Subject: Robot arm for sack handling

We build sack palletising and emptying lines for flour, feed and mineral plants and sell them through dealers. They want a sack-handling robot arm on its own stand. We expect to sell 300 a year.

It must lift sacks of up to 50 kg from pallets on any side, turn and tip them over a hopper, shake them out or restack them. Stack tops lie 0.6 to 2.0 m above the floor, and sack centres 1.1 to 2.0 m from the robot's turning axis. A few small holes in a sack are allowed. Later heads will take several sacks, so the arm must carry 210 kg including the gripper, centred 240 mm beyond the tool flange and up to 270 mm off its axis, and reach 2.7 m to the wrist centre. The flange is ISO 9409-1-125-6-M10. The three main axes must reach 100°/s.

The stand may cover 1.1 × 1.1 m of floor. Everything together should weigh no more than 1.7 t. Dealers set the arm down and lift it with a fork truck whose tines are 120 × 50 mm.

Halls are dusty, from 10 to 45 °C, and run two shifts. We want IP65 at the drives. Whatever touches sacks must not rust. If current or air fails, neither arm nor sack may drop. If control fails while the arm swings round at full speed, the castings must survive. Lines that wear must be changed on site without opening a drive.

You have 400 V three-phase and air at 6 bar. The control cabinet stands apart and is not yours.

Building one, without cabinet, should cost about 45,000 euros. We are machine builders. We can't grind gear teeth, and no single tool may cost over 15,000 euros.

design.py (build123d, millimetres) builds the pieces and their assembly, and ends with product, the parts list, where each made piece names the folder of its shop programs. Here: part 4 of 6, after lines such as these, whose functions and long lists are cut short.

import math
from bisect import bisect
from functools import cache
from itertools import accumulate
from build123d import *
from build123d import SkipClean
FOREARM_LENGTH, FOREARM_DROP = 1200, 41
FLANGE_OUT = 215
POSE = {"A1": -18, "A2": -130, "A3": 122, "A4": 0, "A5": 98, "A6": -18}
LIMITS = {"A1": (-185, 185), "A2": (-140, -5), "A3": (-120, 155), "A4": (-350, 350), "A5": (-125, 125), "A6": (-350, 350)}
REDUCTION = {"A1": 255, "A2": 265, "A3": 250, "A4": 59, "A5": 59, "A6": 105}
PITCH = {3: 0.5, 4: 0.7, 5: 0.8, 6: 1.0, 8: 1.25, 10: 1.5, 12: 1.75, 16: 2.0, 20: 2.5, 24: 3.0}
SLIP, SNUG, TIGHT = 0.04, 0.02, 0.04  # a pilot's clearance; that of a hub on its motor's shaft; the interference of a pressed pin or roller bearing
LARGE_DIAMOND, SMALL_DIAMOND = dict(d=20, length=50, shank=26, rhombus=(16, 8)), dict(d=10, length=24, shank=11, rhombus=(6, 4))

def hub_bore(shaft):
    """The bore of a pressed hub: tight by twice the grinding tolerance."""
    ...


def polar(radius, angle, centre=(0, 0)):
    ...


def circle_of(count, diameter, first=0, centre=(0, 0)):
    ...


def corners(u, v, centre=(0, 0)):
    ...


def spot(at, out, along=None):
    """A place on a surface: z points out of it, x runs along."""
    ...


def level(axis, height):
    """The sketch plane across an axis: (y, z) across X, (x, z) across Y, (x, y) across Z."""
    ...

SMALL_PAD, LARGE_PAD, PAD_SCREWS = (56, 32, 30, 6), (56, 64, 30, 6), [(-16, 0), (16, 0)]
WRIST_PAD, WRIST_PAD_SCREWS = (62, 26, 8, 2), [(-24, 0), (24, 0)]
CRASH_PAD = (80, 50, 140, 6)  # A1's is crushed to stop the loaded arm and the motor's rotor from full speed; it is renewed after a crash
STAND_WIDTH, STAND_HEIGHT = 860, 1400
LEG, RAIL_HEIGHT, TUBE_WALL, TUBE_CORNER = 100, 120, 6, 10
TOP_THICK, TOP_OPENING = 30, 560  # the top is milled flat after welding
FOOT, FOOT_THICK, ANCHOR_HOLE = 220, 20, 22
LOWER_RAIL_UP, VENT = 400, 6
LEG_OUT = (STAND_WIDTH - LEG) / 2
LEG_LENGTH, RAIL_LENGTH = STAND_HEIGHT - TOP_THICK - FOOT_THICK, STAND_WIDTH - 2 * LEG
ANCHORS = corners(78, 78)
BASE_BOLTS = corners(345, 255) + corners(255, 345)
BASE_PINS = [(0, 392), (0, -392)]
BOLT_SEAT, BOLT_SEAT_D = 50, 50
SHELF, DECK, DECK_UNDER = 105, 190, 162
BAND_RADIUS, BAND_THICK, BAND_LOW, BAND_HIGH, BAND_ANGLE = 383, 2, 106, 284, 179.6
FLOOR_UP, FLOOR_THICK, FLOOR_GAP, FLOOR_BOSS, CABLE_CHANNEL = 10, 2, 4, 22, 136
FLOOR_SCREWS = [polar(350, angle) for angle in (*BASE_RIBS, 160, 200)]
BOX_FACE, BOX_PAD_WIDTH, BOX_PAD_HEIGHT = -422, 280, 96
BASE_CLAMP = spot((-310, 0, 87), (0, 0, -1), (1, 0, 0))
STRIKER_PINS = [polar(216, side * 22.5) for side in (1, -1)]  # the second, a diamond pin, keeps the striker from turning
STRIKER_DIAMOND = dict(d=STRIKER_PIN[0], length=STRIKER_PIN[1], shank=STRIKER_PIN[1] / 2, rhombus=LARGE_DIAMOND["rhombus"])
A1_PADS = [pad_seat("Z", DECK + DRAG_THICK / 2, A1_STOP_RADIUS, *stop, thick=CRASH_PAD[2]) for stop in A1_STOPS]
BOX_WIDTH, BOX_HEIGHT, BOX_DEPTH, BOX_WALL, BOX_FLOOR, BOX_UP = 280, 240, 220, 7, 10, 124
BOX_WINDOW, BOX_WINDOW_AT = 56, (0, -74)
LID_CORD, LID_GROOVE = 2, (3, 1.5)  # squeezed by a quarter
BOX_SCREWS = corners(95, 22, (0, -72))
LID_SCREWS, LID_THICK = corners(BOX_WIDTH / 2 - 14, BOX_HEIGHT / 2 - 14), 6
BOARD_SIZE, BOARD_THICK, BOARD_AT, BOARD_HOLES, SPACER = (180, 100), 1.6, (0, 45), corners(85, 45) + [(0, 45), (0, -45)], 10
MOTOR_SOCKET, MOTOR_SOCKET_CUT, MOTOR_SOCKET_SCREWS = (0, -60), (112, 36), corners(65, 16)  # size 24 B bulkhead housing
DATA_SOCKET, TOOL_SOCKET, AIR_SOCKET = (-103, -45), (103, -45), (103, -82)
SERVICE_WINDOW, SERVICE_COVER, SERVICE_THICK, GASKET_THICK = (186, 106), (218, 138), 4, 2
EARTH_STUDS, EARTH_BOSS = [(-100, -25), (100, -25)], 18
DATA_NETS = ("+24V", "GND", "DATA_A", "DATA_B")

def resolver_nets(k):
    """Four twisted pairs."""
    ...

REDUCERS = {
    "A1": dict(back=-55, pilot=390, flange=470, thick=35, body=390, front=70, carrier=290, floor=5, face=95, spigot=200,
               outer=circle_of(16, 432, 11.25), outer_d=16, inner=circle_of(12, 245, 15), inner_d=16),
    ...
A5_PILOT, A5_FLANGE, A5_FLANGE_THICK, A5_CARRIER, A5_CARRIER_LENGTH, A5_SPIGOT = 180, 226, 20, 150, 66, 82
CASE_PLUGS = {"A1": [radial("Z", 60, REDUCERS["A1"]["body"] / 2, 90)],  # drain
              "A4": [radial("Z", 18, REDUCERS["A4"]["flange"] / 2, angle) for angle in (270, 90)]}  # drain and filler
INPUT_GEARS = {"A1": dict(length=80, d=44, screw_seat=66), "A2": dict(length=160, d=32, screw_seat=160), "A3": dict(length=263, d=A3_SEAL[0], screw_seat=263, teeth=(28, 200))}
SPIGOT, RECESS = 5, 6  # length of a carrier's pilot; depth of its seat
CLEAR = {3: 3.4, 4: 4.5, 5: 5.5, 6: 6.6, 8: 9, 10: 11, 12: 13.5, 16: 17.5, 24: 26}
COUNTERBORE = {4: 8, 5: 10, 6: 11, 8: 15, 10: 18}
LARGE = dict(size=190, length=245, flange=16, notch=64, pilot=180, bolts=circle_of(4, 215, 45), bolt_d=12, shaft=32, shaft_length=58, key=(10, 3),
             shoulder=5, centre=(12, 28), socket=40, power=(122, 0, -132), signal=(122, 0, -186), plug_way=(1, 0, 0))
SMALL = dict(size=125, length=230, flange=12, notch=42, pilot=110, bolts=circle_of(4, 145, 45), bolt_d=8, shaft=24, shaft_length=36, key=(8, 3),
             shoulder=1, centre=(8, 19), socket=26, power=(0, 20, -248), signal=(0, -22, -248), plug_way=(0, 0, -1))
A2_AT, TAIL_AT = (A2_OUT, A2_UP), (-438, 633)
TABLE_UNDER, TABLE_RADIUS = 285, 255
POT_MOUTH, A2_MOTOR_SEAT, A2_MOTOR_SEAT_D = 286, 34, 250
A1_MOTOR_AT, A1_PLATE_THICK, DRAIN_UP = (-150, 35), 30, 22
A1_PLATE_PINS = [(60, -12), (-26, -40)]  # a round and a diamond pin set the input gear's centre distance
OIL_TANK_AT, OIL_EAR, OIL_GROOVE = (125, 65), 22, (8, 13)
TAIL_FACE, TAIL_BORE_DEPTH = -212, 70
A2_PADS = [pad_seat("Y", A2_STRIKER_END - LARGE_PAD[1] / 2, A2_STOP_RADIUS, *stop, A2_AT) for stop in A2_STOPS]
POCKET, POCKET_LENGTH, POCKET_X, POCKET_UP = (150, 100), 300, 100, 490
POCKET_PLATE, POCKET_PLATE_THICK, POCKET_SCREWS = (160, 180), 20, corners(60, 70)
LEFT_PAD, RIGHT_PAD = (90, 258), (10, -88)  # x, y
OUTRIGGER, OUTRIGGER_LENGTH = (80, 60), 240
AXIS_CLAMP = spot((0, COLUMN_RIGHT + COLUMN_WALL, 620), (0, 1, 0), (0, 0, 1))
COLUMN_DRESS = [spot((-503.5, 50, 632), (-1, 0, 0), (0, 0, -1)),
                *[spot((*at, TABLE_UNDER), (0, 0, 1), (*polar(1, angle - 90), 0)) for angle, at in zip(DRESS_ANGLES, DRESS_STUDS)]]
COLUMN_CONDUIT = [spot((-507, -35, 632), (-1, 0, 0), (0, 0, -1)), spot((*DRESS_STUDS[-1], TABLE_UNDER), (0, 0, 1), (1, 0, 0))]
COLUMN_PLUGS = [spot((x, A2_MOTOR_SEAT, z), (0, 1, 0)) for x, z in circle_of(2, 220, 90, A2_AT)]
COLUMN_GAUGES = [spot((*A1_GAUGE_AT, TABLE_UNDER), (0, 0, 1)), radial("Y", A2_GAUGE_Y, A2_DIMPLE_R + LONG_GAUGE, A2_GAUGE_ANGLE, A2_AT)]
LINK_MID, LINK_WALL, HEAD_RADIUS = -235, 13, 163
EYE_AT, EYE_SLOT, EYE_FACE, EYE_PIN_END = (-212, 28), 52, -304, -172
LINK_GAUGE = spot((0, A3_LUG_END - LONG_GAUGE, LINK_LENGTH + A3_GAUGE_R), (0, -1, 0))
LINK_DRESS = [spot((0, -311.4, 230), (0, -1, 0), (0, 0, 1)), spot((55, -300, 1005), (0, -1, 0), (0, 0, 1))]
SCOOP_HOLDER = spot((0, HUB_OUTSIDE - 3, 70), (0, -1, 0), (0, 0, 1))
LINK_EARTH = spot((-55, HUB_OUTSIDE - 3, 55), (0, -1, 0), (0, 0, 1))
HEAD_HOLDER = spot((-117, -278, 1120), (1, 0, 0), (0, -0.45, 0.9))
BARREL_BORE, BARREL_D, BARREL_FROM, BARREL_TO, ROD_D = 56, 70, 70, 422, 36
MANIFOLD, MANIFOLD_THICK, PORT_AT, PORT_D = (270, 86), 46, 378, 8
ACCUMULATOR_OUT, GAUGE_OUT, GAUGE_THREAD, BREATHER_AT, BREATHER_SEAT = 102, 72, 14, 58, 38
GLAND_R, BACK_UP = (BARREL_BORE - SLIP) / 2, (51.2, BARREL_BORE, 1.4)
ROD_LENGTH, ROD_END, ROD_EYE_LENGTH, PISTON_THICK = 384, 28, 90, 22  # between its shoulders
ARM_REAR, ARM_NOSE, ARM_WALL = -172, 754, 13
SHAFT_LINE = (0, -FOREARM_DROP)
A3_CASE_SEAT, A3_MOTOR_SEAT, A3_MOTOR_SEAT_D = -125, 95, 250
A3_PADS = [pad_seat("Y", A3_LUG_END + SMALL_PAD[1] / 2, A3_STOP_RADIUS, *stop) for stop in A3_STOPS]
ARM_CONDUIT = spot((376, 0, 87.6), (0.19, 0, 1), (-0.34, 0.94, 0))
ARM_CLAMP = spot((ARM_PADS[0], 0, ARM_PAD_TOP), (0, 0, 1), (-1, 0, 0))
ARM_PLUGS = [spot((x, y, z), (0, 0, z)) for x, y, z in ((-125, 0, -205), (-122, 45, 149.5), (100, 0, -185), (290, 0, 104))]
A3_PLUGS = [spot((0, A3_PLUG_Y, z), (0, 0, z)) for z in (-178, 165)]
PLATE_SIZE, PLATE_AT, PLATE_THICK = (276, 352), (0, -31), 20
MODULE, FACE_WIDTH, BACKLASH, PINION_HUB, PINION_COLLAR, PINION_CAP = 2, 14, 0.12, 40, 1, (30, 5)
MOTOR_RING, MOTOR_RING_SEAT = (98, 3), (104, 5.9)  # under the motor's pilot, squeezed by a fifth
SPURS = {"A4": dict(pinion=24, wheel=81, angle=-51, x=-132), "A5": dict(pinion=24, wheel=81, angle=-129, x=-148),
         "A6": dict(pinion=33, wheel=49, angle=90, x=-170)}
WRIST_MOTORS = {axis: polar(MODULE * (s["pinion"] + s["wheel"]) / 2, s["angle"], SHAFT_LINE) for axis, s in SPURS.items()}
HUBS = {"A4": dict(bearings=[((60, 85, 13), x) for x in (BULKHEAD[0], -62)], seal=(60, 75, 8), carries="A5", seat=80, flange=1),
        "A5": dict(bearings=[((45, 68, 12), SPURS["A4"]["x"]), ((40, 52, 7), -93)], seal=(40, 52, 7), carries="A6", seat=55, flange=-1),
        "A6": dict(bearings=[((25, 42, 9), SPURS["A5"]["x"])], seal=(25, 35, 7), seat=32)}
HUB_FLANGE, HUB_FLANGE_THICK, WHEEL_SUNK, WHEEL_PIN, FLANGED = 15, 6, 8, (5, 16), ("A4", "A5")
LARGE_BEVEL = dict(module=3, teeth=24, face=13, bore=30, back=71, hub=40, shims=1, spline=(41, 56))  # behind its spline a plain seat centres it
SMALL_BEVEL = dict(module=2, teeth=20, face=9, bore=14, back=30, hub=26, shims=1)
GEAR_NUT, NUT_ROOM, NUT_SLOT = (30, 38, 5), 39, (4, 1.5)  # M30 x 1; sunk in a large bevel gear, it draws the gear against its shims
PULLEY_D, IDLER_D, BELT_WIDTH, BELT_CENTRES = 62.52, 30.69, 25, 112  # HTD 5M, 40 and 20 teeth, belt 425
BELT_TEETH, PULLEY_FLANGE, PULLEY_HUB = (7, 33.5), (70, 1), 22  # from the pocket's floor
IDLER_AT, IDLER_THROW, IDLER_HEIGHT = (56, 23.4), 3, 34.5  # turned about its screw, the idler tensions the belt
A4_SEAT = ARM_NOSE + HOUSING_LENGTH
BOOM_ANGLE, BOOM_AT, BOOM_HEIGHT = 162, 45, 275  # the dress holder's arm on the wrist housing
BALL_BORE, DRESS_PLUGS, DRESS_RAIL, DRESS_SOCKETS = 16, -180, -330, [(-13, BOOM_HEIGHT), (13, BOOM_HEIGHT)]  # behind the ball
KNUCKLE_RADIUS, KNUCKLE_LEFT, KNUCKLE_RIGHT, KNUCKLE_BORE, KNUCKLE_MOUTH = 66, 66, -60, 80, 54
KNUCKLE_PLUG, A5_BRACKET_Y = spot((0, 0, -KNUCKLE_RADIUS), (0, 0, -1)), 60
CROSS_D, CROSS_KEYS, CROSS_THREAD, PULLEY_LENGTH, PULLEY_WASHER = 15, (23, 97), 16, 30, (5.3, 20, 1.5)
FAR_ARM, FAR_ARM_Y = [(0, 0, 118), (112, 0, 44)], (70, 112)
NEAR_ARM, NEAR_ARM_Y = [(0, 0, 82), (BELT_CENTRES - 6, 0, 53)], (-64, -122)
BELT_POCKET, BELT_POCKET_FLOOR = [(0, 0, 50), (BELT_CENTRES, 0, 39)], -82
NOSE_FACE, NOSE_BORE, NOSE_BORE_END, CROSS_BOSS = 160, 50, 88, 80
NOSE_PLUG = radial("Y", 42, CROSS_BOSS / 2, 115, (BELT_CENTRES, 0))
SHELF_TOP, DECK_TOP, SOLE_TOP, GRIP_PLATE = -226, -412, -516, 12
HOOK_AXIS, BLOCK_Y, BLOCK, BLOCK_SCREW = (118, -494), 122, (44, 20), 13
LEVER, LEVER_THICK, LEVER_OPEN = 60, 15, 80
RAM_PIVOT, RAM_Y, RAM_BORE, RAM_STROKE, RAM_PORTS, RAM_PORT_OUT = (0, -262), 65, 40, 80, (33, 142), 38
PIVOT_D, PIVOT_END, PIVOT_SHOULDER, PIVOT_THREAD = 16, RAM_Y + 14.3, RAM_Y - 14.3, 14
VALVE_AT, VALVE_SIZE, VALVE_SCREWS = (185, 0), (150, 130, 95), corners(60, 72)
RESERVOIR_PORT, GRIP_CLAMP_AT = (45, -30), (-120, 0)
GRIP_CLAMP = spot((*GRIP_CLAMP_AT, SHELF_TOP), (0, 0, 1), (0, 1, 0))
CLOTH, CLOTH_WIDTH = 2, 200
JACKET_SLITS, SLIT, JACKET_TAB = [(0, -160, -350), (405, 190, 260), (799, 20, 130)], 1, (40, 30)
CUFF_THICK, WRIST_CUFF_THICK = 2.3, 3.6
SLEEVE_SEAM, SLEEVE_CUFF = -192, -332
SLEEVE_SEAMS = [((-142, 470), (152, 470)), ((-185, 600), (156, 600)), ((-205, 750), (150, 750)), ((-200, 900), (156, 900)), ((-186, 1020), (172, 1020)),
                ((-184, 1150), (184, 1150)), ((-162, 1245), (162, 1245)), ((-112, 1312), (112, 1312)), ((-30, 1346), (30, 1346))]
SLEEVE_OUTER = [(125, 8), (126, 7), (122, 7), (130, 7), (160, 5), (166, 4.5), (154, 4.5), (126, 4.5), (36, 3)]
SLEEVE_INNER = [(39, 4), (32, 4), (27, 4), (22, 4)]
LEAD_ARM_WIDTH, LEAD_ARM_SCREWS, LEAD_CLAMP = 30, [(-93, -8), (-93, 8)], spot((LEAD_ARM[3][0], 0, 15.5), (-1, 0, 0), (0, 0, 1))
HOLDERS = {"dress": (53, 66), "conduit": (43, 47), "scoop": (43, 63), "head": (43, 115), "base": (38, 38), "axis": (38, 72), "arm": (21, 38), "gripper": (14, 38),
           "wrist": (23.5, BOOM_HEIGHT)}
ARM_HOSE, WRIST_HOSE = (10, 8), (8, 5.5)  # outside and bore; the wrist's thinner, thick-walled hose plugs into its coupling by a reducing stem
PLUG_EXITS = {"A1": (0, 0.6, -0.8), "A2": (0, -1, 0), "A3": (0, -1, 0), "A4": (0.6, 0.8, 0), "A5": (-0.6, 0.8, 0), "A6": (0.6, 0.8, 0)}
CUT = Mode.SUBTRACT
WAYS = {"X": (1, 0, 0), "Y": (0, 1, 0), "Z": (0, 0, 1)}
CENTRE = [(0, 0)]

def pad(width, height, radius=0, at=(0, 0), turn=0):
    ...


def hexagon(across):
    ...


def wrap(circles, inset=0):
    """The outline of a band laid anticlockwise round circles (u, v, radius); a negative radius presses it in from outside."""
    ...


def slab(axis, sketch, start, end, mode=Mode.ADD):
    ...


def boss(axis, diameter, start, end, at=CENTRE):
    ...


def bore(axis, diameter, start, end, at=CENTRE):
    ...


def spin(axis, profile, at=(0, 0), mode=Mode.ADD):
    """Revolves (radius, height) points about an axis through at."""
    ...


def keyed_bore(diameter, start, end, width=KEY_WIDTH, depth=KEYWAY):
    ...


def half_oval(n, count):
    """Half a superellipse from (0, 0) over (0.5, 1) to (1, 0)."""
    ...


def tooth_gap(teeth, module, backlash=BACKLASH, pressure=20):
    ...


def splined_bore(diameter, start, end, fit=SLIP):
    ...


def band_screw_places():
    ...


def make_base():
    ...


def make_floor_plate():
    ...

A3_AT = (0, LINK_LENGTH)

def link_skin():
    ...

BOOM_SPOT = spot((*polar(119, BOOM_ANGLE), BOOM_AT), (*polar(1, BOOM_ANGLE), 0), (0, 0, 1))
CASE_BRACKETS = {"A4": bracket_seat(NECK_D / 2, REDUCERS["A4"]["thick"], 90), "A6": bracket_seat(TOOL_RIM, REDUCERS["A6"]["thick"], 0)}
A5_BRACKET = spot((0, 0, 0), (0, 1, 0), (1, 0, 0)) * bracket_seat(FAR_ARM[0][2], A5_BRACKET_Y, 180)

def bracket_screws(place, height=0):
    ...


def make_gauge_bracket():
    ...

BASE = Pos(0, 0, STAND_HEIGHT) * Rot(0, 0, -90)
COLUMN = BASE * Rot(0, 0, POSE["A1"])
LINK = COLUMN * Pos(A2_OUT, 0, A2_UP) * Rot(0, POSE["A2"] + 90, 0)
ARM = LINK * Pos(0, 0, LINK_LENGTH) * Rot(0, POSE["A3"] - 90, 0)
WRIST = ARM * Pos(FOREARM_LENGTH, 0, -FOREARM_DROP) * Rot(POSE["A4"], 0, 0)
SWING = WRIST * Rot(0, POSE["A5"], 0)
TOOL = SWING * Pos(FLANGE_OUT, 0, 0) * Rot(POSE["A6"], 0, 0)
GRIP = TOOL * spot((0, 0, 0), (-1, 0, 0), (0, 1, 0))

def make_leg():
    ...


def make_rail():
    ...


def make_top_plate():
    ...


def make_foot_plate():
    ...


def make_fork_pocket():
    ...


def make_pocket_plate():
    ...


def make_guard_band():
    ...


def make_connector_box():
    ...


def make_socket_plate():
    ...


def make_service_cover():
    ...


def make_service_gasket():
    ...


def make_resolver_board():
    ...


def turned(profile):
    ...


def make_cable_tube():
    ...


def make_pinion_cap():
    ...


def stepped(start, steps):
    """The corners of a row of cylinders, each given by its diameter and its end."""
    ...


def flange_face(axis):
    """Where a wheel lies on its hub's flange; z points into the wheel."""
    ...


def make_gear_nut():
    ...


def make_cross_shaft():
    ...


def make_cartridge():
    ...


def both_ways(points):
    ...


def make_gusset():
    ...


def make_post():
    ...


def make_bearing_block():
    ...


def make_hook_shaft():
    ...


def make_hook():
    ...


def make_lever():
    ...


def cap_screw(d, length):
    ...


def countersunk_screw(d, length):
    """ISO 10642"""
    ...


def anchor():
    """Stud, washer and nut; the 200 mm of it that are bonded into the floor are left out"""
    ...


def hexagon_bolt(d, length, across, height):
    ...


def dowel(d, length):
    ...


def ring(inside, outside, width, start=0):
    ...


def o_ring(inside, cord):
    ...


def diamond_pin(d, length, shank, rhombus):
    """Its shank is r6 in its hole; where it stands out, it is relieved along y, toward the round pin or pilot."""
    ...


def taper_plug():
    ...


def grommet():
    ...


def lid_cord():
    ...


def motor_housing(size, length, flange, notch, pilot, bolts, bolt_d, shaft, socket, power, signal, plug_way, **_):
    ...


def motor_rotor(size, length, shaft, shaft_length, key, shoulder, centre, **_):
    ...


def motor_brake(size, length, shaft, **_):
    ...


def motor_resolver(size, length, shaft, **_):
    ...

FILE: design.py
def bevel_profile(module, teeth, face, bore, back, hub, spline=None, **_):
    cone = module * teeth / math.sqrt(2)
    heel = [polar(depth * module, -45, polar(cone, 45)) for depth in (1, -1.5)]
    toe = [(r * (1 - face / cone), z * (1 - face / cone)) for r, z in heel[::-1]]
    body = heel[1][1] + 2 * module
    inside = [*stepped(back, [(bore - TIGHT / 2, spline[1]), (bore - 3, spline[0])]), (NUT_ROOM / 2, spline[0])] if spline else [(hub_bore(bore) / 2, back)]
    return [(inside[-1][0], toe[0][1]), *toe, *heel, (heel[1][0] - 2, body), (hub / 2, body), (hub / 2, back), *inside]


def mitre_gear(gear):
    """Straight teeth that run to the apex at the origin."""
    module, teeth = gear["module"], gear["teeth"]
    heel = Plane((0, 0, module * teeth), (1, 0, -1), (1, 0, 1)) * tooth_gap(teeth * math.sqrt(2), module, backlash=0.25).wire()
    gap = Solid.make_loft([heel.transform_geometry(Matrix([[f, 0, 0, 0], [0, f, 0, 0], [0, 0, f, 0]])) for f in (0.68, 1.04)], ruled=True)
    with BuildPart() as part:
        spin("Z", bevel_profile(**gear))
        with PolarLocations(0, teeth, 180 / teeth):
            add(gap, mode=CUT)
        if "spline" in gear:
            splined_bore(gear["bore"], *gear["spline"], -TIGHT / 2)
        else:
            keyed_bore(hub_bore(gear["bore"]), 0, gear["back"])
    return part.part


def belt_teeth(diameter, count):
    boss("Z", diameter, *BELT_TEETH)
    bore("Z", 3.2, *BELT_TEETH, circle_of(count, diameter - 1.1))


def pulley(flanged):
    """Its hub stands 0.5 beyond the shaft, so the washer clamps it against the bearing."""
    (low, high), (diameter, thick) = BELT_TEETH, PULLEY_FLANGE
    with BuildPart() as part:
        belt_teeth(PULLEY_D, 40)
        boss("Z", PULLEY_HUB, 0, low)
        for start in (low - thick, high) if flanged else ():
            boss("Z", diameter, start, start + thick)
        keyed_bore(CROSS_D - SNUG / 2, 0, PULLEY_LENGTH)
        bore("Z", PULLEY_HUB, PULLEY_LENGTH, high + thick)
    return part.part


def idler_hub():
    with BuildPart() as part:
        boss("Z", PULLEY_HUB, 0, BELT_TEETH[0] - 0.1)
        boss("Z", 19.94, 0, IDLER_HEIGHT)
        boss("Z", PULLEY_HUB, BELT_TEETH[1] + 0.1, IDLER_HEIGHT)
        bore("Z", CLEAR[8], 0, IDLER_HEIGHT, [(IDLER_THROW, 0)])
    return part.part


def idler_wheel():
    with BuildPart() as part:
        belt_teeth(IDLER_D, 20)
        bore("Z", 20, 0, IDLER_HEIGHT)
    return part.part


def belt():
    """Its back; the teeth are left off"""
    wheels = [(*at, d / 2 + 0.03) for at, d in (((0, 0), PULLEY_D), ((BELT_CENTRES, 0), PULLEY_D), (IDLER_AT, IDLER_D))]
    with BuildPart() as part:
        slab("Z", wrap(wheels, -1.7), 0, BELT_WIDTH)
        slab("Z", wrap(wheels), 0, BELT_WIDTH, CUT)
    return part.part


def buffer(size, screws, thread):
    length, width, thick, seat_height = size
    with BuildPart() as part:
        slab("Z", pad(length, width, 3), 0, thick)
        chamfer(part.edges().group_by(Axis.Z)[-1], 1.5)
        bore("Z", CLEAR[thread], 0, thick, screws)
        bore("Z", COUNTERBORE[thread], seat_height, thick, screws)
    return part.part


@cache
def holder(inside, height, thread=10, ball=0):
    """A hinged ring that swivels on a steel post, its bore along x."""
    with BuildPart() as part:
        boss("Z", thread, -1.2 * thread, 0)
        slab("Z", hexagon(1.9 * thread), 0, height - inside / 2)
        if ball:
            spin("X", [(0, -50), (ball / 2, -50, 36), (ball / 2, 60, 40), (0, 60)], (0, height))
            slab("X", pad(50, 70, 16, (-ball / 2 - 12, height - 35)), -10, 40)
            # A rail runs back to the plate of the gripper's plugs and to the ring in which the conduit ends
            slab("X", pad(20, 12, 2, (0, height - 45)), DRESS_RAIL - 15, -20)
            slab("X", pad(64, 64, 8, (0, height - 14)), DRESS_PLUGS - 5, DRESS_PLUGS)
            bore("X", 16, DRESS_PLUGS - 5, DRESS_PLUGS, DRESS_SOCKETS)
            slab("X", wrap([(0, height, inside / 2 + 9), (0, height - 41, 10)]), DRESS_RAIL - 15, DRESS_RAIL + 15)
            bore("X", inside, DRESS_RAIL - 15, DRESS_RAIL + 15, [(0, height)])
        else:
            boss("X", inside + 18, -15, 15, [(0, height)])
            if inside == HOLDERS["dress"][0]:  # hinge and latch
                slab("X", pad(inside + 36, 16, 5, (0, height)), -12, 12)
        bore("X", BALL_BORE if ball else inside, -60, 60, [(0, height)])
    return part.part


def accumulator():
    """Two pressed shells, welded round their middle."""
    with BuildPart() as part:
        spin("Z", [(0, -14), (9, -14), (9, 0), (14, 0), (14, 190), (0, 190)])
        spin("Z", [(0, 40), (62.5, 40, 60), (62.5, 200, 60), (0, 200)])
        with Locations((0, 0, 120)):
            Torus(61, 3)
        slab("Z", hexagon(36), 0, 18)
        slab("Z", hexagon(27), 190, 209)  # the cap of the gas valve
    return part.part


def back_up_ring():
    """Scarf cut, so that it springs over the gland."""
    with BuildPart() as part:
        add(ring(*BACK_UP))
        slab("X", pad(8, 0.1, at=(0, BACK_UP[2] / 2), turn=30), 0, BARREL_BORE, CUT)
    return part.part


def gauge():
    return turned([(0, -10), (5, -10), (5, 0), (9, 0), (9, 10), (31, 10), (31, 36), (28, 36), (28, 33), (0, 33)])


def boot():
    waves = [(37 if k % 2 else 28, 18 + 5 * k) for k in range(7)]
    return turned([(34, 2), (36, 2), (36, 14), *waves, (21, 54), (18.2, 54), *[(r - 2.5, z) for r, z in waves[::-1]], (34, 12.5)])


def hose_clip():
    with BuildPart() as part:
        add(ring(72, 73.6, 9))
        boss("Y", 9, -12, 12, [(40.8, 4.5)])
    return part.part


def motor_socket():
    with BuildPart() as part:
        slab("Z", pad(140, 43, 4), 0, 5)
        slab("Z", pad(118, 43, 4), 5, 28)
        slab("Z", pad(MOTOR_SOCKET_CUT[0] - 2, MOTOR_SOCKET_CUT[1] - 2, 3), -12, 0)
        bore("Z", CLEAR[4], 0, 5, MOTOR_SOCKET_SCREWS)
    return part.part


@cache
def bulkhead(thread, d):
    with BuildPart() as part:
        boss("Z", thread, -14, 0)
        slab("Z", hexagon(thread + 5), 0, 5)
        boss("Z", d, 5, 24)
        bore("Z", d - 5, 12, 24)
    return part.part


def air_cylinder():
    """x runs from its rear eye, whose bore is along z."""
    with BuildPart() as part:
        slab("Z", pad(36, 24, 11, (6, 0)), -14, 14)
        slab("X", pad(54, 54, 8), 16, 25)
        slab("X", pad(55, 55, 6), 25, 70 + RAM_STROKE)
        bore("Z", 12.04, -14, 14)
        bore("X", RAM_BORE, 40, 52 + RAM_STROKE)
        bore("X", 12.06, 100, 70 + RAM_STROKE)
        boss("Z", 12, -RAM_PORT_OUT, -27, [(x, 0) for x in RAM_PORTS])
    return part.part


def air_rod():
    with BuildPart() as part:
        boss("X", RAM_BORE - 0.06, 40, 52)
        boss("X", 12, 52, RAM_LENGTH - 8)
        boss("Z", 28, -7, 7, [(RAM_LENGTH, 0)])
        bore("Z", 10.04, -7, 7, [(RAM_LENGTH, 0)])
    return part.part


def valve_box():
    width, depth, height = VALVE_SIZE
    with BuildPart() as part:
        slab("Z", pad(width, depth, 8), 0, height)
        fillet(part.edges().group_by(Axis.Z)[-1], 5)
        slab("Z", pad(width - 10, depth + 30, 6), 0, 4)
        bore("Z", CLEAR[6], 0, 4, VALVE_SCREWS)
        bore("Z", 12, 0, 14, [RESERVOIR_PORT])
    return part.part


def reservoir():
    with BuildPart() as part:
        spin("Z", [(0, 10), (6, 10), (6, 0), (10, 0), (10, -50), (0, -50)])
        spin("X", [(0, -135), (19, -135, 6), (19, 20, 6), (0, 20)], (0, -62))
    return part.part


def sleeve_cuff():
    """An elastic band that gathers the sleeve round the link arm."""
    (rear, height), (front, _) = SLEEVE_SEAMS[0]
    with BuildPart() as part:
        with BuildSketch(Plane.XY.offset(height + 1 - CUFF_THICK)):
            with BuildLine():
                for side, (bulge, n) in ((-1, SLEEVE_OUTER[0]), (1, SLEEVE_INNER[0])):
                    Polyline([(rear - CLOTH + (front - rear + 2 * CLOTH) * u, SLEEVE_SEAM + side * (bulge + CLOTH) * v) for u, v in half_oval(n, 24)])
            make_face()
        extrude(amount=CUFF_THICK)
        add(link_skin(), mode=CUT)
    return part.part


@cache
def flanged_bush():
    return turned([(8, -BLOCK[1]), (10, -BLOCK[1]), (10, 0), (13, 0), (13, 2), (8, 2)])


# ======== Seats of the units
def on(way, height, at=(0, 0)):
    """A place on a sketch plane, its z along way."""
    plane = level(way[1], height)
    return spot(plane.from_local_coords(at), Vector(WAYS[way[1]]) * (1 if way[0] == "+" else -1), plane.x_dir)


def across(way, height, points, centre=(0, 0)):
    return [on(way, height, (u + centre[0], v + centre[1])) for u, v in points]


def heads(frame, points, height=0):
    return [frame * Pos(u, v, height) for u, v in points]


def under(frame, points, height=0):
    return [frame * on("-Z", height, at) for at in points]


def case_screws(frame, axis):
    gear = REDUCERS[axis]
    return heads(frame, gear["outer"], gear["thick"] - gear.get("sunk", 0))


A1_CASE, A1_CARRIER = COLUMN * on("-Z", TABLE_UNDER), BASE * on("-Z", TABLE_UNDER)
A2_CASE, A2_CARRIER = COLUMN * on("-Y", 0, A2_AT), LINK * on("-Y", 0)
A3_CASE, A3_CARRIER = ARM * on("-Y", A3_CASE_SEAT), LINK * on("-Y", A3_CASE_SEAT, A3_AT)
A4_CASE, A4_CARRIER = ARM * on("+X", A4_SEAT, SHAFT_LINE), WRIST * on("+X", A4_SEAT - FOREARM_LENGTH)
A5_CASE, A5_HUB = SWING * on("+Y", KNUCKLE_LEFT), WRIST * on("+Y", KNUCKLE_LEFT)
A6_CASE, A6_CARRIER = SWING * on("+X", NOSE_FACE), TOOL * on("+X", NOSE_FACE - FLANGE_OUT) * Rot(0, 0, 90)
FLANGE = TOOL * on("+X", 0) * Rot(0, 0, 90)
A1_PLATE = COLUMN * on("+Z", TABLE_UNDER - REDUCERS["A1"]["back"], A1_MOTOR_AT)
STRIKER_SEATS = heads(A1_CASE, STRIKER_PINS, REDUCERS["A1"]["thick"] - STRIKER_DIAMOND["shank"])
A1_PIN_SPAN = Vector(A1_PLATE_PINS[0]) - Vector(A1_PLATE_PINS[1])
A1_PINS = [A1_PLATE * spot((*at, -SMALL_DIAMOND["shank"]), (0, 0, 1), (A1_PIN_SPAN.Y, -A1_PIN_SPAN.X, 0)) for at in A1_PLATE_PINS]
REAR_PLATE = ARM * on("+X", ARM_REAR - PLATE_THICK)
MOTORS = {"A1": A1_PLATE * on("-Z", A1_PLATE_THICK) * Rot(0, 0, 180), "A2": COLUMN * on("-Y", A2_MOTOR_SEAT, A2_AT) * Rot(0, 0, 180),
          "A3": ARM * on("-Y", A3_MOTOR_SEAT) * Rot(0, 0, 90), **{axis: REAR_PLATE * Pos(*at) for axis, at in WRIST_MOTORS.items()}}
MAIN_AXES, WRIST_AXES = ("A1", "A2", "A3"), ("A4", "A5", "A6")
# Each pinion is turned until a gap faces its wheel's tooth
ROTORS = {axis: MOTORS[axis] * Rot(0, 0, s["angle"] * (1 + s["wheel"] / s["pinion"]) + 180 - 180 / s["pinion"]) for axis, s in SPURS.items()}
PINIONS = {axis: ROTORS[axis] * Pos(0, 0, s["x"] - ARM_REAR + PLATE_THICK) for axis, s in SPURS.items()}
PINION_CAPS = {axis: place * Pos(0, 0, FACE_WIDTH + PINION_COLLAR) for axis, place in PINIONS.items()}
DRAW_SEATS = {axis: MOTORS[axis] * Pos(0, 0, gear["screw_seat"]) for axis, gear in INPUT_GEARS.items()}
LINE = ARM * on("+X", 0, SHAFT_LINE)
WHEEL_BEARINGS = [(LINE * Pos(0, 0, x), size) for hub in HUBS.values() for size, x in hub["bearings"]]
HOUSING = LINE * Pos(0, 0, ARM_NOSE)
A5_INPUT = WRIST * on("+Y", 0) * Rot(0, 0, 180 / LARGE_BEVEL["teeth"])
A6_INPUT = SWING * on("+X", BELT_CENTRES)
CARTRIDGES = [WRIST * on("-Y", KNUCKLE_RIGHT), SWING * on("-Y", KNUCKLE_RIGHT, (BELT_CENTRES, 0))]
CROSS = [place * Pos(0, 0, KNUCKLE_RIGHT) * Rot(0, 0, 180 / SMALL_BEVEL["teeth"]) for place in CARTRIDGES]
BELT_COVER, A5_LID = SWING * on("-Y", NEAR_ARM_Y[1]), SWING * on("+Y", FAR_ARM_Y[1] + A5_FLANGE_THICK)
IDLER = SWING * on("-Y", BELT_POCKET_FLOOR, IDLER_AT)
BOX = BASE * spot((BOX_FACE, 0, BOX_UP), (-1, 0, 0), (0, -1, 0))
LID, BOARD = BOX * Pos(0, 0, BOX_DEPTH), BOX * Pos(*BOARD_AT, BOX_FLOOR + SPACER)
PADS = [COLUMN * on(way, y, (x, POCKET_UP)) for way, (x, y) in (("+Y", LEFT_PAD), ("-Y", RIGHT_PAD))]
POCKET_YS = (LEFT_PAD[1] + POCKET_PLATE_THICK + POCKET[0] / 2, RIGHT_PAD[1] - POCKET_PLATE_THICK - OUTRIGGER_LENGTH - POCKET[0] / 2)
TAIL, EYE = COLUMN * on("-Y", TAIL_FACE, TAIL_AT), LINK * on("-Y", EYE_FACE, EYE_AT)
BALANCE_SPAN = Vector(A2_AT) + Vector(EYE_AT).rotate(Axis.Z, -POSE["A2"] - 90) - Vector(TAIL_AT)
CYLINDER = COLUMN * spot((TAIL_AT[0], LINK_MID, TAIL_AT[1]), (BALANCE_SPAN.X, 0, BALANCE_SPAN.Y), (-BALANCE_SPAN.Y, 0, BALANCE_SPAN.X))
ROD = CYLINDER * Pos(0, 0, BALANCE_SPAN.length - ROD_EYE_LENGTH - ROD_LENGTH)
PORTS = CYLINDER * Pos(0, 0, PORT_AT)
ACCUMULATORS = under(PORTS, both_ways([(ACCUMULATOR_OUT, 0)]), -MANIFOLD_THICK / 2)
TEST_PORTS = [PORTS * on("+Y", MANIFOLD[1] / 2, at) for at in both_ways([(GAUGE_OUT, 0)])]
OIL_PORT, BURST_PORT = A1_PLATE * Pos(*OIL_TANK_AT, A1_PLATE_THICK), PORTS * on("+X", MANIFOLD[0] / 2)
BOOM, LEAD_SEAT = HOUSING * BOOM_SPOT, A6_CASE * Pos(0, 0, REDUCERS["A6"]["thick"])
FEED_THROUGHS = [BOOM * place for place in across("+X", DRESS_PLUGS, DRESS_SOCKETS)]
LARGE_PADS, CRASH_PADS, SMALL_PADS = [COLUMN * p for p in A2_PADS], [BASE * p for p in A1_PADS], [ARM * p for p in A3_PADS]
GAUGE_BRACKETS = [A4_CASE * CASE_BRACKETS["A4"], WRIST * A5_BRACKET, A6_CASE * CASE_BRACKETS["A6"]]
LONG_GAUGES = [*(COLUMN * p for p in COLUMN_GAUGES), LINK * LINK_GAUGE]
OIL_PLUGS = [*(ARM * p for p in ARM_PLUGS + A3_PLUGS), *(A4_CASE * p for p in CASE_PLUGS["A4"]), *(COLUMN * p for p in COLUMN_PLUGS), *(A1_CASE * p for p in CASE_PLUGS["A1"]),
             PORTS * on("-X", -MANIFOLD[0] / 2), WRIST * KNUCKLE_PLUG, SWING * NOSE_PLUG]
SIDES = [GRIP, GRIP * Rot(0, 0, 180)]
HOOKS = [side * on("-Y", 0, HOOK_AXIS) for side in SIDES]
BLOCKS = [side * spot((HOOK_AXIS[0], end * BLOCK_Y, HOOK_AXIS[1]), (0, -end, 0), (end, 0, 0)) for side in SIDES for end in (1, -1)]
LEVER_PIN = polar(LEVER, LEVER_OPEN, HOOK_AXIS)
RAM_SPAN = Vector(LEVER_PIN) - Vector(RAM_PIVOT)
RAM_LENGTH = RAM_SPAN.length
RAMS = [side * spot((RAM_PIVOT[0], RAM_Y, RAM_PIVOT[1]), (0, -1, 0), (RAM_SPAN.X, 0, RAM_SPAN.Y)) for side in SIDES]
PIVOT_ENDS = [side * on("+Y", PIVOT_END, RAM_PIVOT) for side in SIDES]
VALVES = GRIP * Pos(*VALVE_AT, SHELF_TOP)


# ======== Words for the product's description
S235, S355, CRMO, SS304 = "mild steel S235", "structural steel S355", "alloy steel 42CrMo4", "stainless steel 304"
DUCTILE, A356, AL6061, PA6GF = "ductile iron", "aluminium A356", "aluminium 6061-T6", "PA6-GF30"
C45, DC01, BRONZE, POM, PU = "steel C45", "steel DC01", "phosphor bronze", "acetal (POM)", "TPU"
ORANGE, BLACK, GREY, WHITE = "#d9620f paint", "black paint", "#b5b3a8 paint", "#dcdce8 fabric"
ALU, BLACKENED, NYLON = "aluminium", "blackened steel", "black plastic"
MAIN_MOTOR = "AC servomotor 400 V 5.7 kW, 27 N m at 24 A, peak 80 N m, to 5500 rpm, with 24 V spring brake and resolver"
WRIST_MOTOR = "AC servomotor 400 V 2.6 kW, 8 N m at 9 A, peak 24 N m, to 7000 rpm, with shaft seal, 24 V spring brake and resolver"
AIR_CYLINDER = "compact air cylinder ISO 21287, 40 x 80, 6 bar, with swivel flange and rod eye"
# Rated and peak torque in N m, speed in degrees a second
RATINGS = {"A1": (4900, 12250, 123), "A2": (6000, 17000, 115), "A3": (4900, 12250, 112), "A4": (1300, 3000, 179), "A5": (1300, 3000, 172), "A6": (700, 1700, 219)}
GEARS = {axis: f"{axis} cycloidal reducer {ratio}:1, {RATINGS[axis][0]} N m, sealed, with angular-contact main bearings" for axis, ratio in REDUCTION.items()}


def made(folder, material, finish, **words):
    return {"folder": folder, "material": material, "finish": finish, **words}


def bought(name, grams, finish="steel", material=C45, **words):
    return {"bought": name, "grams": grams, "finish": finish, "material": material, **words}


def tapped(d, points, start, end, pitch=None, male=False):
    return [{"male": male, "d": d, "pitch": pitch or PITCH[d], "from": [u, v, start], "to": [u, v, end]} for u, v in points]


def stud(d, length, pitch=None):
    return tapped(d, CENTRE, 0, -length, pitch, male=True)


def centre_thread(shaft_length, centre, **_):
    return tapped(centre[0], CENTRE, shaft_length, shaft_length - centre[1])


def nut_thread(tip, way):
    return tapped(GEAR_NUT[0], CENTRE, tip, tip + way * (GEAR_NUT[2] + 1), 1, male=True)


def carrier_threads(axis):
    gear = REDUCERS[axis]
    return tapped(gear["inner_d"], gear["inner"], gear["face"], gear["face"] - 2.2 * gear["inner_d"])


def tapped_at(d, places, depth, pitch=None):
    return [{"male": False, "d": d, "pitch": pitch or PITCH[d], "from": point(place), "to": point(place, z=-depth)} for place in places]


def case_threads(axis):
    return tapped_at(12, CASE_PLUGS.get(axis, []), 14, 1.5) + (tapped_at(4, bracket_screws(CASE_BRACKETS[axis]), 10) if axis in CASE_BRACKETS else [])


def each(name, last, first=1):
    return [f"{name}-{k}" for k in range(first, last + 1)]


def point(frame, x=0, y=0, z=0):
    return [round(v, 4) for v in (frame * Pos(x, y, z)).position]


def toward(frame, x=0, y=0, z=1):
    return [round(v, 8) for v in ((frame * Pos(x, y, z)).position - frame.position).normalized()]


def put(copies, frame=None, travel=0, way=(0, 0, 1)):
    """A step of the order: from travel along way of the frame."""
    step = {"put": [copies] if isinstance(copies, str) else copies}
    return {**step, "from": toward(frame, *(math.copysign(1, travel) * v for v in way)), "travel": abs(travel)} if frame else step


def led(copies, frame, *moves):
    """A step of the order whose way out has several straight moves."""
    return {**put(copies), "path": [[round(v * Vector(move).length, 4) for v in toward(frame, *move)] for move in moves]}


def group(name, *steps):
    return {"group": name, "steps": list(steps)}


def studs_in(name, frame, places, first=1):
    return [put(f"{name}-{first + k}", frame * place, 20) for k, place in enumerate(places)]


def plugs_in(first, last):
    return studs_in("Oil plug", Pos(), OIL_PLUGS[first - 1:last], first)


def pads_on(name, places, first_screw, screw="Buffer screw", travel=45):
    return [step for k, place in enumerate(places) for step in (
        put(f"{name}-{k + 1}", place, 20), put(each(screw, first_screw + 2 * k + 1, first_screw + 2 * k), place, travel))]


def gauge_parts(k):
    return [f"Gauge bracket-{k}", f"Short zeroing cartridge-{k}", *each("Bracket screw", 2 * k, 2 * k - 1)]


def gauge_on(k):
    place, (bracket, cartridge, *screws) = GAUGE_BRACKETS[k - 1], gauge_parts(k)
    return [put(bracket, place, 30, Y), put(screws, place, 35), put(cartridge, place, 30, Y)]


def lip_seal(size):
    return bought("radial shaft seal {} x {} x {}".format(*size), round(size[1] * size[2] / 25), "brown rubber", "rubber FKM")


def spur_gear(teeth, form, grams):
    return bought(f"case-hardened spur gear, ground to ISO 1328 grade 5, module {MODULE}, {teeth} teeth, {form}", grams)


def rings(name, k=1):
    return [f"{name} inner ring-{k}", f"{name} outer ring-{k}"]


def motor(size, k):
    return [f"{size} motor {part}-{k}" for part in ("stator", "rotor", "brake", "resolver")]


def reducer(axis, *more):
    return [f"{axis} reducer case-1", f"{axis} reducer carrier-1", *more]


def main_drive(axis, k):
    """A main motor with its input gear, built aside."""
    return group(f"{axis} drive", put(motor("Main", k)),
                 *[put(copy, MOTORS[axis], 240) for copy in (f"{axis} input gear-1", f"Bonded seal-{k}", f"{axis} draw screw-1")])


def wheel_on(axis):
    if axis not in FLANGED:
        return [put(f"{axis} hub-1"), put("Key-5", LINE, 10, X), put(f"{axis} wheel-1", LINE, -40)]
    k, face = FLANGED.index(axis) + 1, LINE * flange_face(axis)
    return [put(f"{axis} hub-1"), *[put(copies, face, 90) for copies in (each("Wheel pin", 2 * k, 2 * k - 1), f"{axis} wheel-1", each("Wheel screw", 6 * k, 6 * k - 5))]]


def wheel_parts(axis):
    return [copy for step in wheel_on(axis) for copy in step["put"]]

def wheel_in(axis, behind, *ahead):
    """A hub gets its wheel, seal and bearings aside."""
    return [group(f"{axis} spur", *wheel_on(axis), *[put(copies, LINE, -70) for copies in behind], *[put(copies, LINE, 70) for copies in ahead]),
            put(f"@{axis} spur", LINE, -150)]


def hinge(name, parent, child, frame, axis=(0, 0, 1), **words):
    return {"name": name, "type": "hinge", "on": parent, "moves": child, "at": point(frame), "axis": toward(frame, *axis), **words}


def robot_axis(name, parent, child, frame, axis):
    return hinge(name, parent, child, frame, axis, range=[limit - POSE[name] for limit in LIMITS[name]])


X, Y = WAYS["X"], WAYS["Y"]


# The cabinet, with its mains fuses and contactors, is left out, and of its four lines only the motor cable is drawn
# Its rails arrive at the socket plate:
#   motors: 3 x 400 V from six servo amplifiers, 24 A (peak 70) to A1-A3 on 10 mm2, 9 A (peak 27) to A4-A6 on 2.5 mm2; motor socket, poles 1 to 4 of each six
#   brakes: 24 V, 1 A each, from the safety outputs; poles 5 and 6 of each six. A stop button or an open gate cuts both rails there, and the springs close the brakes
#   resolver board: 24 V, 0.4 A, fused 1 A, with RS-485; first signal socket. Its J1 to J6 excite and read the resolvers and winding sensors
#     Their cables' screens end on pin 9, and reach the earthed box through the board's screws
#   gripper: 24 V, 0.2 A for the valve and its pressure switch; second signal socket. Air at 6 bar; air coupling
#     Without current the valve's spring keeps the hooks shut, and a check valve holds the reservoir's air
#   earth: studs in the connector box and on the link arm; column and forearm through their motors' flanges
def ring_of(copy, place, height):
    return {"by": copy, "at": point(place, z=height), "along": toward(place, *X)}


def port(copy, by, place, **words):
    return {"on": copy, "by": by, "at": point(place), "out": toward(place), "row": toward(place, *X), **words}


def covered(cover, *via):
    return {"via": list(via), "cover": cover}


def past(frame, *points):
    return [point(frame, *p) for p in points]


def wrist_plugs(plug, hose):
    return {"tool plug": port("Tool feed-through-1", "M12 4", FEED_THROUGHS[0] * plug), "tool air": port("Air coupling-2", "fitting", FEED_THROUGHS[1] * hose)}


def tool_lines(signals, air, hose):
    return [{"kind": "4x0.34 robot cable", "from": signals, "to": "tool plug", "cores": cores(("TOOL_24V", "PRESSURE", "TOOL_0V", "VALVE"), 0.2)},
            {"kind": "PU hose {}x{}".format(*hose), "d": hose[0], "from": air, "to": "tool air"}]


def cable_set():
    poles = LID * on("-Z", LID_THICK - 12, MOTOR_SOCKET)
    ends = {"motors": port("Motor socket-1", "ferrule", poles, amps=40, pins={"PE": point(poles, -52), **{str(k + 1): point(poles, 8 * (k // 3) - 44, 10 * (k % 3) - 10) for k in range(36)}}),
            **{f"earth {k}": {"on": f"Earth screw-{k}", "by": "ring M6", "at": point(place), "out": toward(place, *X), "row": toward(place)}
               for k, place in enumerate([*(BOX * spot((u, v, EARTH_BOSS), (0, 0, 1), (-u, -60, 0)) for u, v in EARTH_STUDS), LINK * LINK_EARTH], 1)},
            "data": port("Signal socket-1", "solder", LID * on("-Z", LID_THICK - 14, DATA_SOCKET), pitch=3),
            "signals": port("Signal socket-2", "solder", LID * on("-Z", LID_THICK - 14, TOOL_SOCKET), pitch=3),
            "air": port("Air coupling-1", "fitting", LID * on("-Z", LID_THICK - 14, AIR_SOCKET)),
            "board": {"board": "Resolver board-1", "ref": "J7"},
            **wrist_plugs(*[on("-Z", -14)] * 2)}
    wires, cables = [["PE", "motors.PE", "earth 1.1", "10 mm2 green-yellow"], ["PE", "earth 2.1", "earth 3.1", "6 mm2 flex green-yellow"]], []
    for k, (axis, frame) in enumerate(MOTORS.items(), 1):
        size, kind, area, amps, plug = (LARGE, "Main", 10, 24, "M40 6") if axis in MAIN_AXES else (SMALL, "Wrist", 2.5, 9, "M23 6")
        for name, by in (("power", plug), ("signal", "M17 9")):
            ends[f"{axis} {name}"] = port(f"{kind} motor stator-{(k - 1) % 3 + 1}", by, frame * spot(size[name], size["plug_way"]),
                                          exit=toward(frame, *PLUG_EXITS[axis]), keyed="axis label and branch length")
        ends[f"{axis} socket"] = {"board": "Resolver board-1", "ref": f"J{k}", "keyed": "axis label"}
        leads = [("U", area, "black", amps), ("V", area, "brown", amps), ("W", area, "grey", amps), ("PE", area, "green-yellow", 0), ("BRAKE+", 0.5, "red", 1), ("BRAKE-", 0.5, "blue", 1)]
        wires += [[f"{axis}_{net}", f"motors.{6 * k - 6 + pin}", f"{axis} power.{pin}", f"{mm2} mm2 600 V flex {colour}", load] for pin, (net, mm2, colour, load) in enumerate(leads, 1)]
        cables.append({"kind": "8x0.14 screened twisted-pair robot cable", "from": f"{axis} socket", "to": f"{axis} signal",
                       "cores": [*cores(resolver_nets(k), 0.05), ["SCREEN", "9", "9", "black", 0]]})  # the screen's drain wire
    cables += [{"kind": "4x0.25 screened twisted-pair cable", "from": "data", "to": "board", "cores": cores(DATA_NETS, 0.4)}, *tool_lines("signals", "air", ARM_HOSE)]
    holds = {"box": {"by": "Box grommet-1", "at": point(BOX, *BOX_WINDOW_AT, BOX_FLOOR - 2), "along": toward(BOX)}, "rail": ring_of("Wrist dress holder-1", BOOM * Pos(DRESS_RAIL, 0), BOOM_HEIGHT),
             **{f"{name} cuff": {"at": point(COLUMN, -15, y, 725), "along": toward(COLUMN, -0.4, 0, 1)} for name, y in (("arm", -22), ("dress", 32))}}
    for name, kind, frame, places in (("Base clamp", "base", BASE, [BASE_CLAMP]), ("Axis clamp", "axis", COLUMN, [AXIS_CLAMP]),
                                      ("Dress holder", "dress", Pos(), [COLUMN * p for p in COLUMN_DRESS] + [LINK * p for p in LINK_DRESS]),
                                      ("Conduit holder", "conduit", Pos(), [COLUMN * p for p in COLUMN_CONDUIT] + [ARM * ARM_CONDUIT]),
                                      ("Scoop holder", "scoop", LINK, [SCOOP_HOLDER]),
                                      ("Head holder", "head", LINK, [HEAD_HOLDER]), ("Arm clamp", "arm", ARM, [ARM_CLAMP])):
        holds |= {f"{kind} {k}": ring_of(f"{name}-{k}", frame * place, HOLDERS[kind][1]) for k, place in enumerate(places, 1)}
    runs = [
        # The socket plate's leads let it be drawn off by 190 and tipped down
        covered("ties", "motors", 400, "box"), ["motors", 420, "earth 1"], ["data", 420, "board"], ["signals", 420, "box"], ["air", 420, "box"],
        ["earth 2", 125, "box"], ["scoop 1", 125, "earth 3"],
        *[[f"{axis} socket", 205, "box"] for axis in MOTORS],
        covered("braid", "box", 124, "base 1"),
        # Across A1 the leads lie greased in a loose braid, in a sixth of the tube's bore, so that they twist over all the length between the clamps; the slack is a bow above the floor plate
        covered("braid", "base 1", 1270, *past(BASE, (-200, -40, 45), (-60, -125, 38), (70, -100, 38), (120, 0, 38), (70, 70, 55), (5, 25, 110), (0, 0, 200), (0, 0, 420)), "axis 1"),
        *[covered("braid", "axis 1", length, *past(COLUMN, *points), end) for end, length, points in (
            ("A1 power", 510, [(-90, 40, 720), (-290, 60, 640)]), ("A1 signal", 450, [(-90, 30, 700), (-270, 35, 660)]),
            ("A2 power", 370, [(40, 60, 720), (160, 150, 740)]), ("A2 signal", 385, [(30, 80, 705), (150, 190, 730)]))],
        covered("braid", "axis 1", 110, "arm cuff"), ["axis 1", 120, "dress cuff"],
        covered("conduit 32", "arm cuff", 700, *past(COLUMN, (-130, -30, 815), (-420, -35, 795)), "conduit 1", 770, *past(COLUMN, (-500, -140, 410), (-300, -285, 335)),
                "conduit 2", 840, *past(COLUMN, (220, -290, 385), (400, -265, 520)), "scoop 1", 1090, *past(LINK, (0, -243, 500), (0, -250, 980), (0, -257, 1050)),
                "head 1", 1455, *past(ARM, (-10, -385, 230), (330, -320, 300), (405, -150, 140)), "conduit 3"),
        *[covered("braid", "conduit 3", length, *past(ARM, (290, y, 170)), f"A3 {name}") for name, length, y in (("power", 505, 170), ("signal", 540, 200))],
        covered("braid", "conduit 3", 625, *past(ARM, (300, 100, 190), (100, 40, 215)), "arm 1"),
        *[covered("braid", "arm 1", length + more, *past(ARM, *points), f"{axis} {name}") for name, more in (("power", 0), ("signal", 30)) for axis, length, points in (
            ("A4", 545, [(-330, 80, 160), (-460, 100, 20)]), ("A5", 545, [(-380, -35, 185), (-520, -85, 60)]), ("A6", 425, [(-400, 10, 185)]))],
        covered("conduit 40", "dress cuff", 735, *past(COLUMN, (-130, 45, 825), (-420, 50, 815)), "dress 1", 630, *past(COLUMN, (-470, 150, 410)), "dress 2", 376, "dress 3", 466,
                "dress 4", 850, *past(COLUMN, (400, -270, 390), (430, -385, 560)), "dress 5", 790, "dress 6"),
        covered("conduit 17", "dress 6", 760, *past(ARM, (40, -410, 90), (220, -420, 130)), "rail"),
        ["rail", 100, "tool plug"], ["rail", 145, "tool air"],
    ]
    return {"name": "Cable set", "after": "Air coupling-2", "ends": ends, "holds": holds, "runs": runs, "wires": wires, "cables": cables}


def cores(nets, amps):
    colours = ("white", "brown", "green", "yellow", "grey", "pink", "blue", "red")  # DIN 47100
    return [[net, str(pin), str(pin), colour, amps] for pin, (net, colour) in enumerate(zip(nets, colours), 1)]


def wrist_lead():
    """It wears first, so it is plugged at both ends. A clamp on the swing frame parts its slack into two bows, each too short to reach the hooks."""
    return {"name": "Wrist lead", "after": "Hood right-1", "cables": tool_lines("valve", "inlet", WRIST_HOSE),
            "ends": {**wrist_plugs(on("+Z", 24), on("+Z", 12)),
                     "valve": port("Valve box-1", "M12 4", VALVES * on("+Z", VALVE_SIZE[2], (-45, -45)), exit=toward(VALVES, -1, -1, 0)),
                     "inlet": port("Valve box-1", "fitting", VALVES * on("-X", -VALVE_SIZE[0] / 2, (-52, 70)))},
            "holds": {"wrist": ring_of("Wrist dress holder-1", BOOM, BOOM_HEIGHT), "gripper": ring_of("Gripper clamp-1", GRIP * GRIP_CLAMP, HOLDERS["gripper"][1]),
                      "swing": ring_of("Gripper clamp-2", LEAD_SEAT * LEAD_CLAMP, HOLDERS["gripper"][1])},
            "runs": [["tool plug", 125, "wrist"], ["tool air", 175, "wrist"],
                     covered("grey sleeve", "wrist", 1220, *past(GRIP, (-280, 350, 260), (-230, 250, 0), (-150, 380, -40), (-190, 150, 170)), "swing",
                             800, *past(GRIP, (-170, -20, -100), (-250, -150, -150), (-130, -130, -180)), "gripper"),
                     ["gripper", 415, *past(GRIP, (-60, -130, -170), (60, -125, -110)), "valve"], ["gripper", 355, *past(GRIP, (-70, -120, -185), (30, -70, -160)), "inlet"]]}


def gripper_hose(k, end):
    side, along = (1, -1)[k], RAM_PORTS[end]
    outlet = VALVES * on("-X", -VALVE_SIZE[0] / 2, (side * 52, 18 + 20 * end))
    return {"name": f"Gripper hose {2 * k + end + 1}", "after": "Air reservoir-1",
            "ends": {"valve": port("Valve box-1", "fitting", outlet), "cylinder": port(f"Air cylinder-{k + 1}", "fitting", RAMS[k] * on("-Z", -RAM_PORT_OUT, (along, 0)))},
            "runs": [["valve", (240, 360 + 35 * k)[end], *past(GRIP, (20 + 20 * end, side * (140 + 25 * end), SHELF_TOP)), "cylinder"]],
            "cables": [{"kind": "PU hose 6x4", "d": 6, "from": "valve", "to": "cylinder"}]}


def harnesses():
    cabinet = {"name": "Cabinet cable",
               "ends": {"plug": port("Motor socket-1", "heavy-duty 37", LID * Pos(*MOTOR_SOCKET, LID_THICK + 28), amps=40, exit=[0, 0, -1]),
                        "duct": {"by": "open", "at": [-250, 700, 10], "out": [0, 0, 1]}},
               "runs": [["plug", 1530, [-40, 700, 1250], [-230, 700, 850], "duct"]],
               "cables": [{"kind": "10x10 + 12x2.5 + 12x0.5 screened motor cable", "d": 33, "from": "plug", "to": "duct", "amps": 24}]}
    return [cable_set(), wrist_lead(), *[gripper_hose(k, end) for k in (0, 1) for end in (0, 1)], cabinet]


if __name__ == "__main__":
    foot_plate = make_foot_plate()
    leg = make_leg()
    rail = make_rail()
    one_anchor = anchor()
    guard_band = make_guard_band()
    signal_socket = bulkhead(25, 23)
    pocket_plate = make_pocket_plate()
    fork_pocket = make_fork_pocket()
    main_motor_stator = motor_housing(**LARGE)
    main_motor_brake = motor_brake(**LARGE)
    main_motor_resolver = motor_resolver(**LARGE)
    main_motor_rotor = motor_rotor(**LARGE)
    wrist_motor_stator = motor_housing(**SMALL)
    wrist_motor_brake = motor_brake(**SMALL)
    wrist_motor_resolver = motor_resolver(**SMALL)
    wrist_motor_rotor = motor_rotor(**SMALL)
    motor_o_ring = o_ring(*MOTOR_RING)
    one_accumulator = accumulator()
    pinion_cap = make_pinion_cap()
    large_mitre_gear = mitre_gear(LARGE_BEVEL)
    gear_nut = make_gear_nut()
    small_mitre_gear = mitre_gear(SMALL_BEVEL)
    cartridge = make_cartridge()
    cross_shaft = make_cross_shaft()
    oil_plug = taper_plug()
    large_buffer = buffer(LARGE_PAD, PAD_SCREWS, 6)
    crash_buffer = buffer(CRASH_PAD, PAD_SCREWS, 6)
    small_buffer = buffer(SMALL_PAD, PAD_SCREWS, 6)
    wrist_buffer = buffer(WRIST_PAD, WRIST_PAD_SCREWS, 4)
    gauge_bracket = make_gauge_bracket()
    jacket_tab = Box(*JACKET_TAB, CLOTH)
    gusset = make_gusset()
    post = make_post()
    bearing_block = make_bearing_block()
    sole_screw = countersunk_screw(8, 25)
    hook_shaft = make_hook_shaft()
    hook = make_hook()
    lever = make_lever()
    one_air_cylinder = air_cylinder()
    air_cylinder_rod = air_rod()
    assembly = Compound(children=[
        *[place * foot_plate for place in heads(Pos(), corners(LEG_OUT, LEG_OUT))],  # Foot plate
        *[place * leg for place in heads(Pos(), corners(LEG_OUT, LEG_OUT), FOOT_THICK)],  # Leg
        *[Rot(0, 0, a) * on("+X", -RAIL_LENGTH / 2, (LEG_OUT, z)) * rail for z in (LOWER_RAIL_UP, STAND_HEIGHT - TOP_THICK - RAIL_HEIGHT / 2) for a in (0, 90, 180, 270)],  # Rail
        BASE * Pos(0, 0, -TOP_THICK) * make_top_plate(),  # Top plate-1
        *[p * one_anchor for foot in heads(Pos(), corners(LEG_OUT, LEG_OUT)) for p in heads(foot, ANCHORS, FOOT_THICK)],  # Anchor
        BASE * Pos(*BASE_PINS[0], -26) * dowel(20, 50),  # Locating pin-1
        BASE * Pos(*BASE_PINS[1], -LARGE_DIAMOND["shank"]) * diamond_pin(**LARGE_DIAMOND),  # Diamond pin-1
        *[place * ring(25, 44, 4) for place in heads(BASE, BASE_BOLTS, BOLT_SEAT)],  # Base washer
        *[place * hexagon_bolt(24, 80, 36, 15) for place in heads(BASE, BASE_BOLTS, BOLT_SEAT + 4)],  # Base bolt
        BASE * make_base(),  # Base-1
        *[BASE * Rot(0, 0, a) * guard_band for a in (90, 270)],  # Guard band
        *[BASE * p * Pos(0, 0, BAND_THICK) * cap_screw(6, 12) for p in band_screw_places()],  # Band screw
        BASE * Pos(0, 0, DECK - RECESS) * make_cable_tube(),  # Cable tube-1
        BASE * BASE_CLAMP * holder(*HOLDERS["base"]),  # Base clamp-1
        BASE * Pos(0, 0, FLOOR_UP - FLOOR_THICK) * make_floor_plate(),  # Floor plate-1
        *[place * cap_screw(6, 12) for place in under(BASE, FLOOR_SCREWS, FLOOR_UP - FLOOR_THICK)],  # Floor screw
        BOX * make_connector_box(),  # Connector box-1
        *[place * cap_screw(8, 20) for place in heads(BOX, BOX_SCREWS, BOX_FLOOR)],  # Box screw
        *[place * cap_screw(6, 10) for place in heads(BOX, EARTH_STUDS, EARTH_BOSS + 1)],  # Earth screw
        LINK * LINK_EARTH * Pos(0, 0, 1) * cap_screw(6, 10),  # Earth screw-3
        BOX * Pos(*BOX_WINDOW_AT, BOX_FLOOR) * grommet(),  # Box grommet-1
        LID * Pos(0, 0, -LID_GROOVE[1] / 2) * lid_cord(),  # Lid cord-1
        *[place * ring(3.2, 6, SPACER) for place in heads(BOARD, BOARD_HOLES, -SPACER)],  # Board spacer
        BOARD * make_resolver_board(),  # Resolver board-1
        *[place * cap_screw(3, 16) for place in heads(BOARD, BOARD_HOLES, BOARD_THICK)],  # Board screw
        LID * make_socket_plate(),  # Socket plate-1
        *[place * cap_screw(6, 16) for place in heads(LID, LID_SCREWS, LID_THICK)],  # Socket plate screw
        LID * Pos(0, 0, LID_THICK) * make_service_gasket(),  # Service gasket-1
        LID * Pos(0, 0, LID_THICK + GASKET_THICK) * make_service_cover(),  # Service cover-1
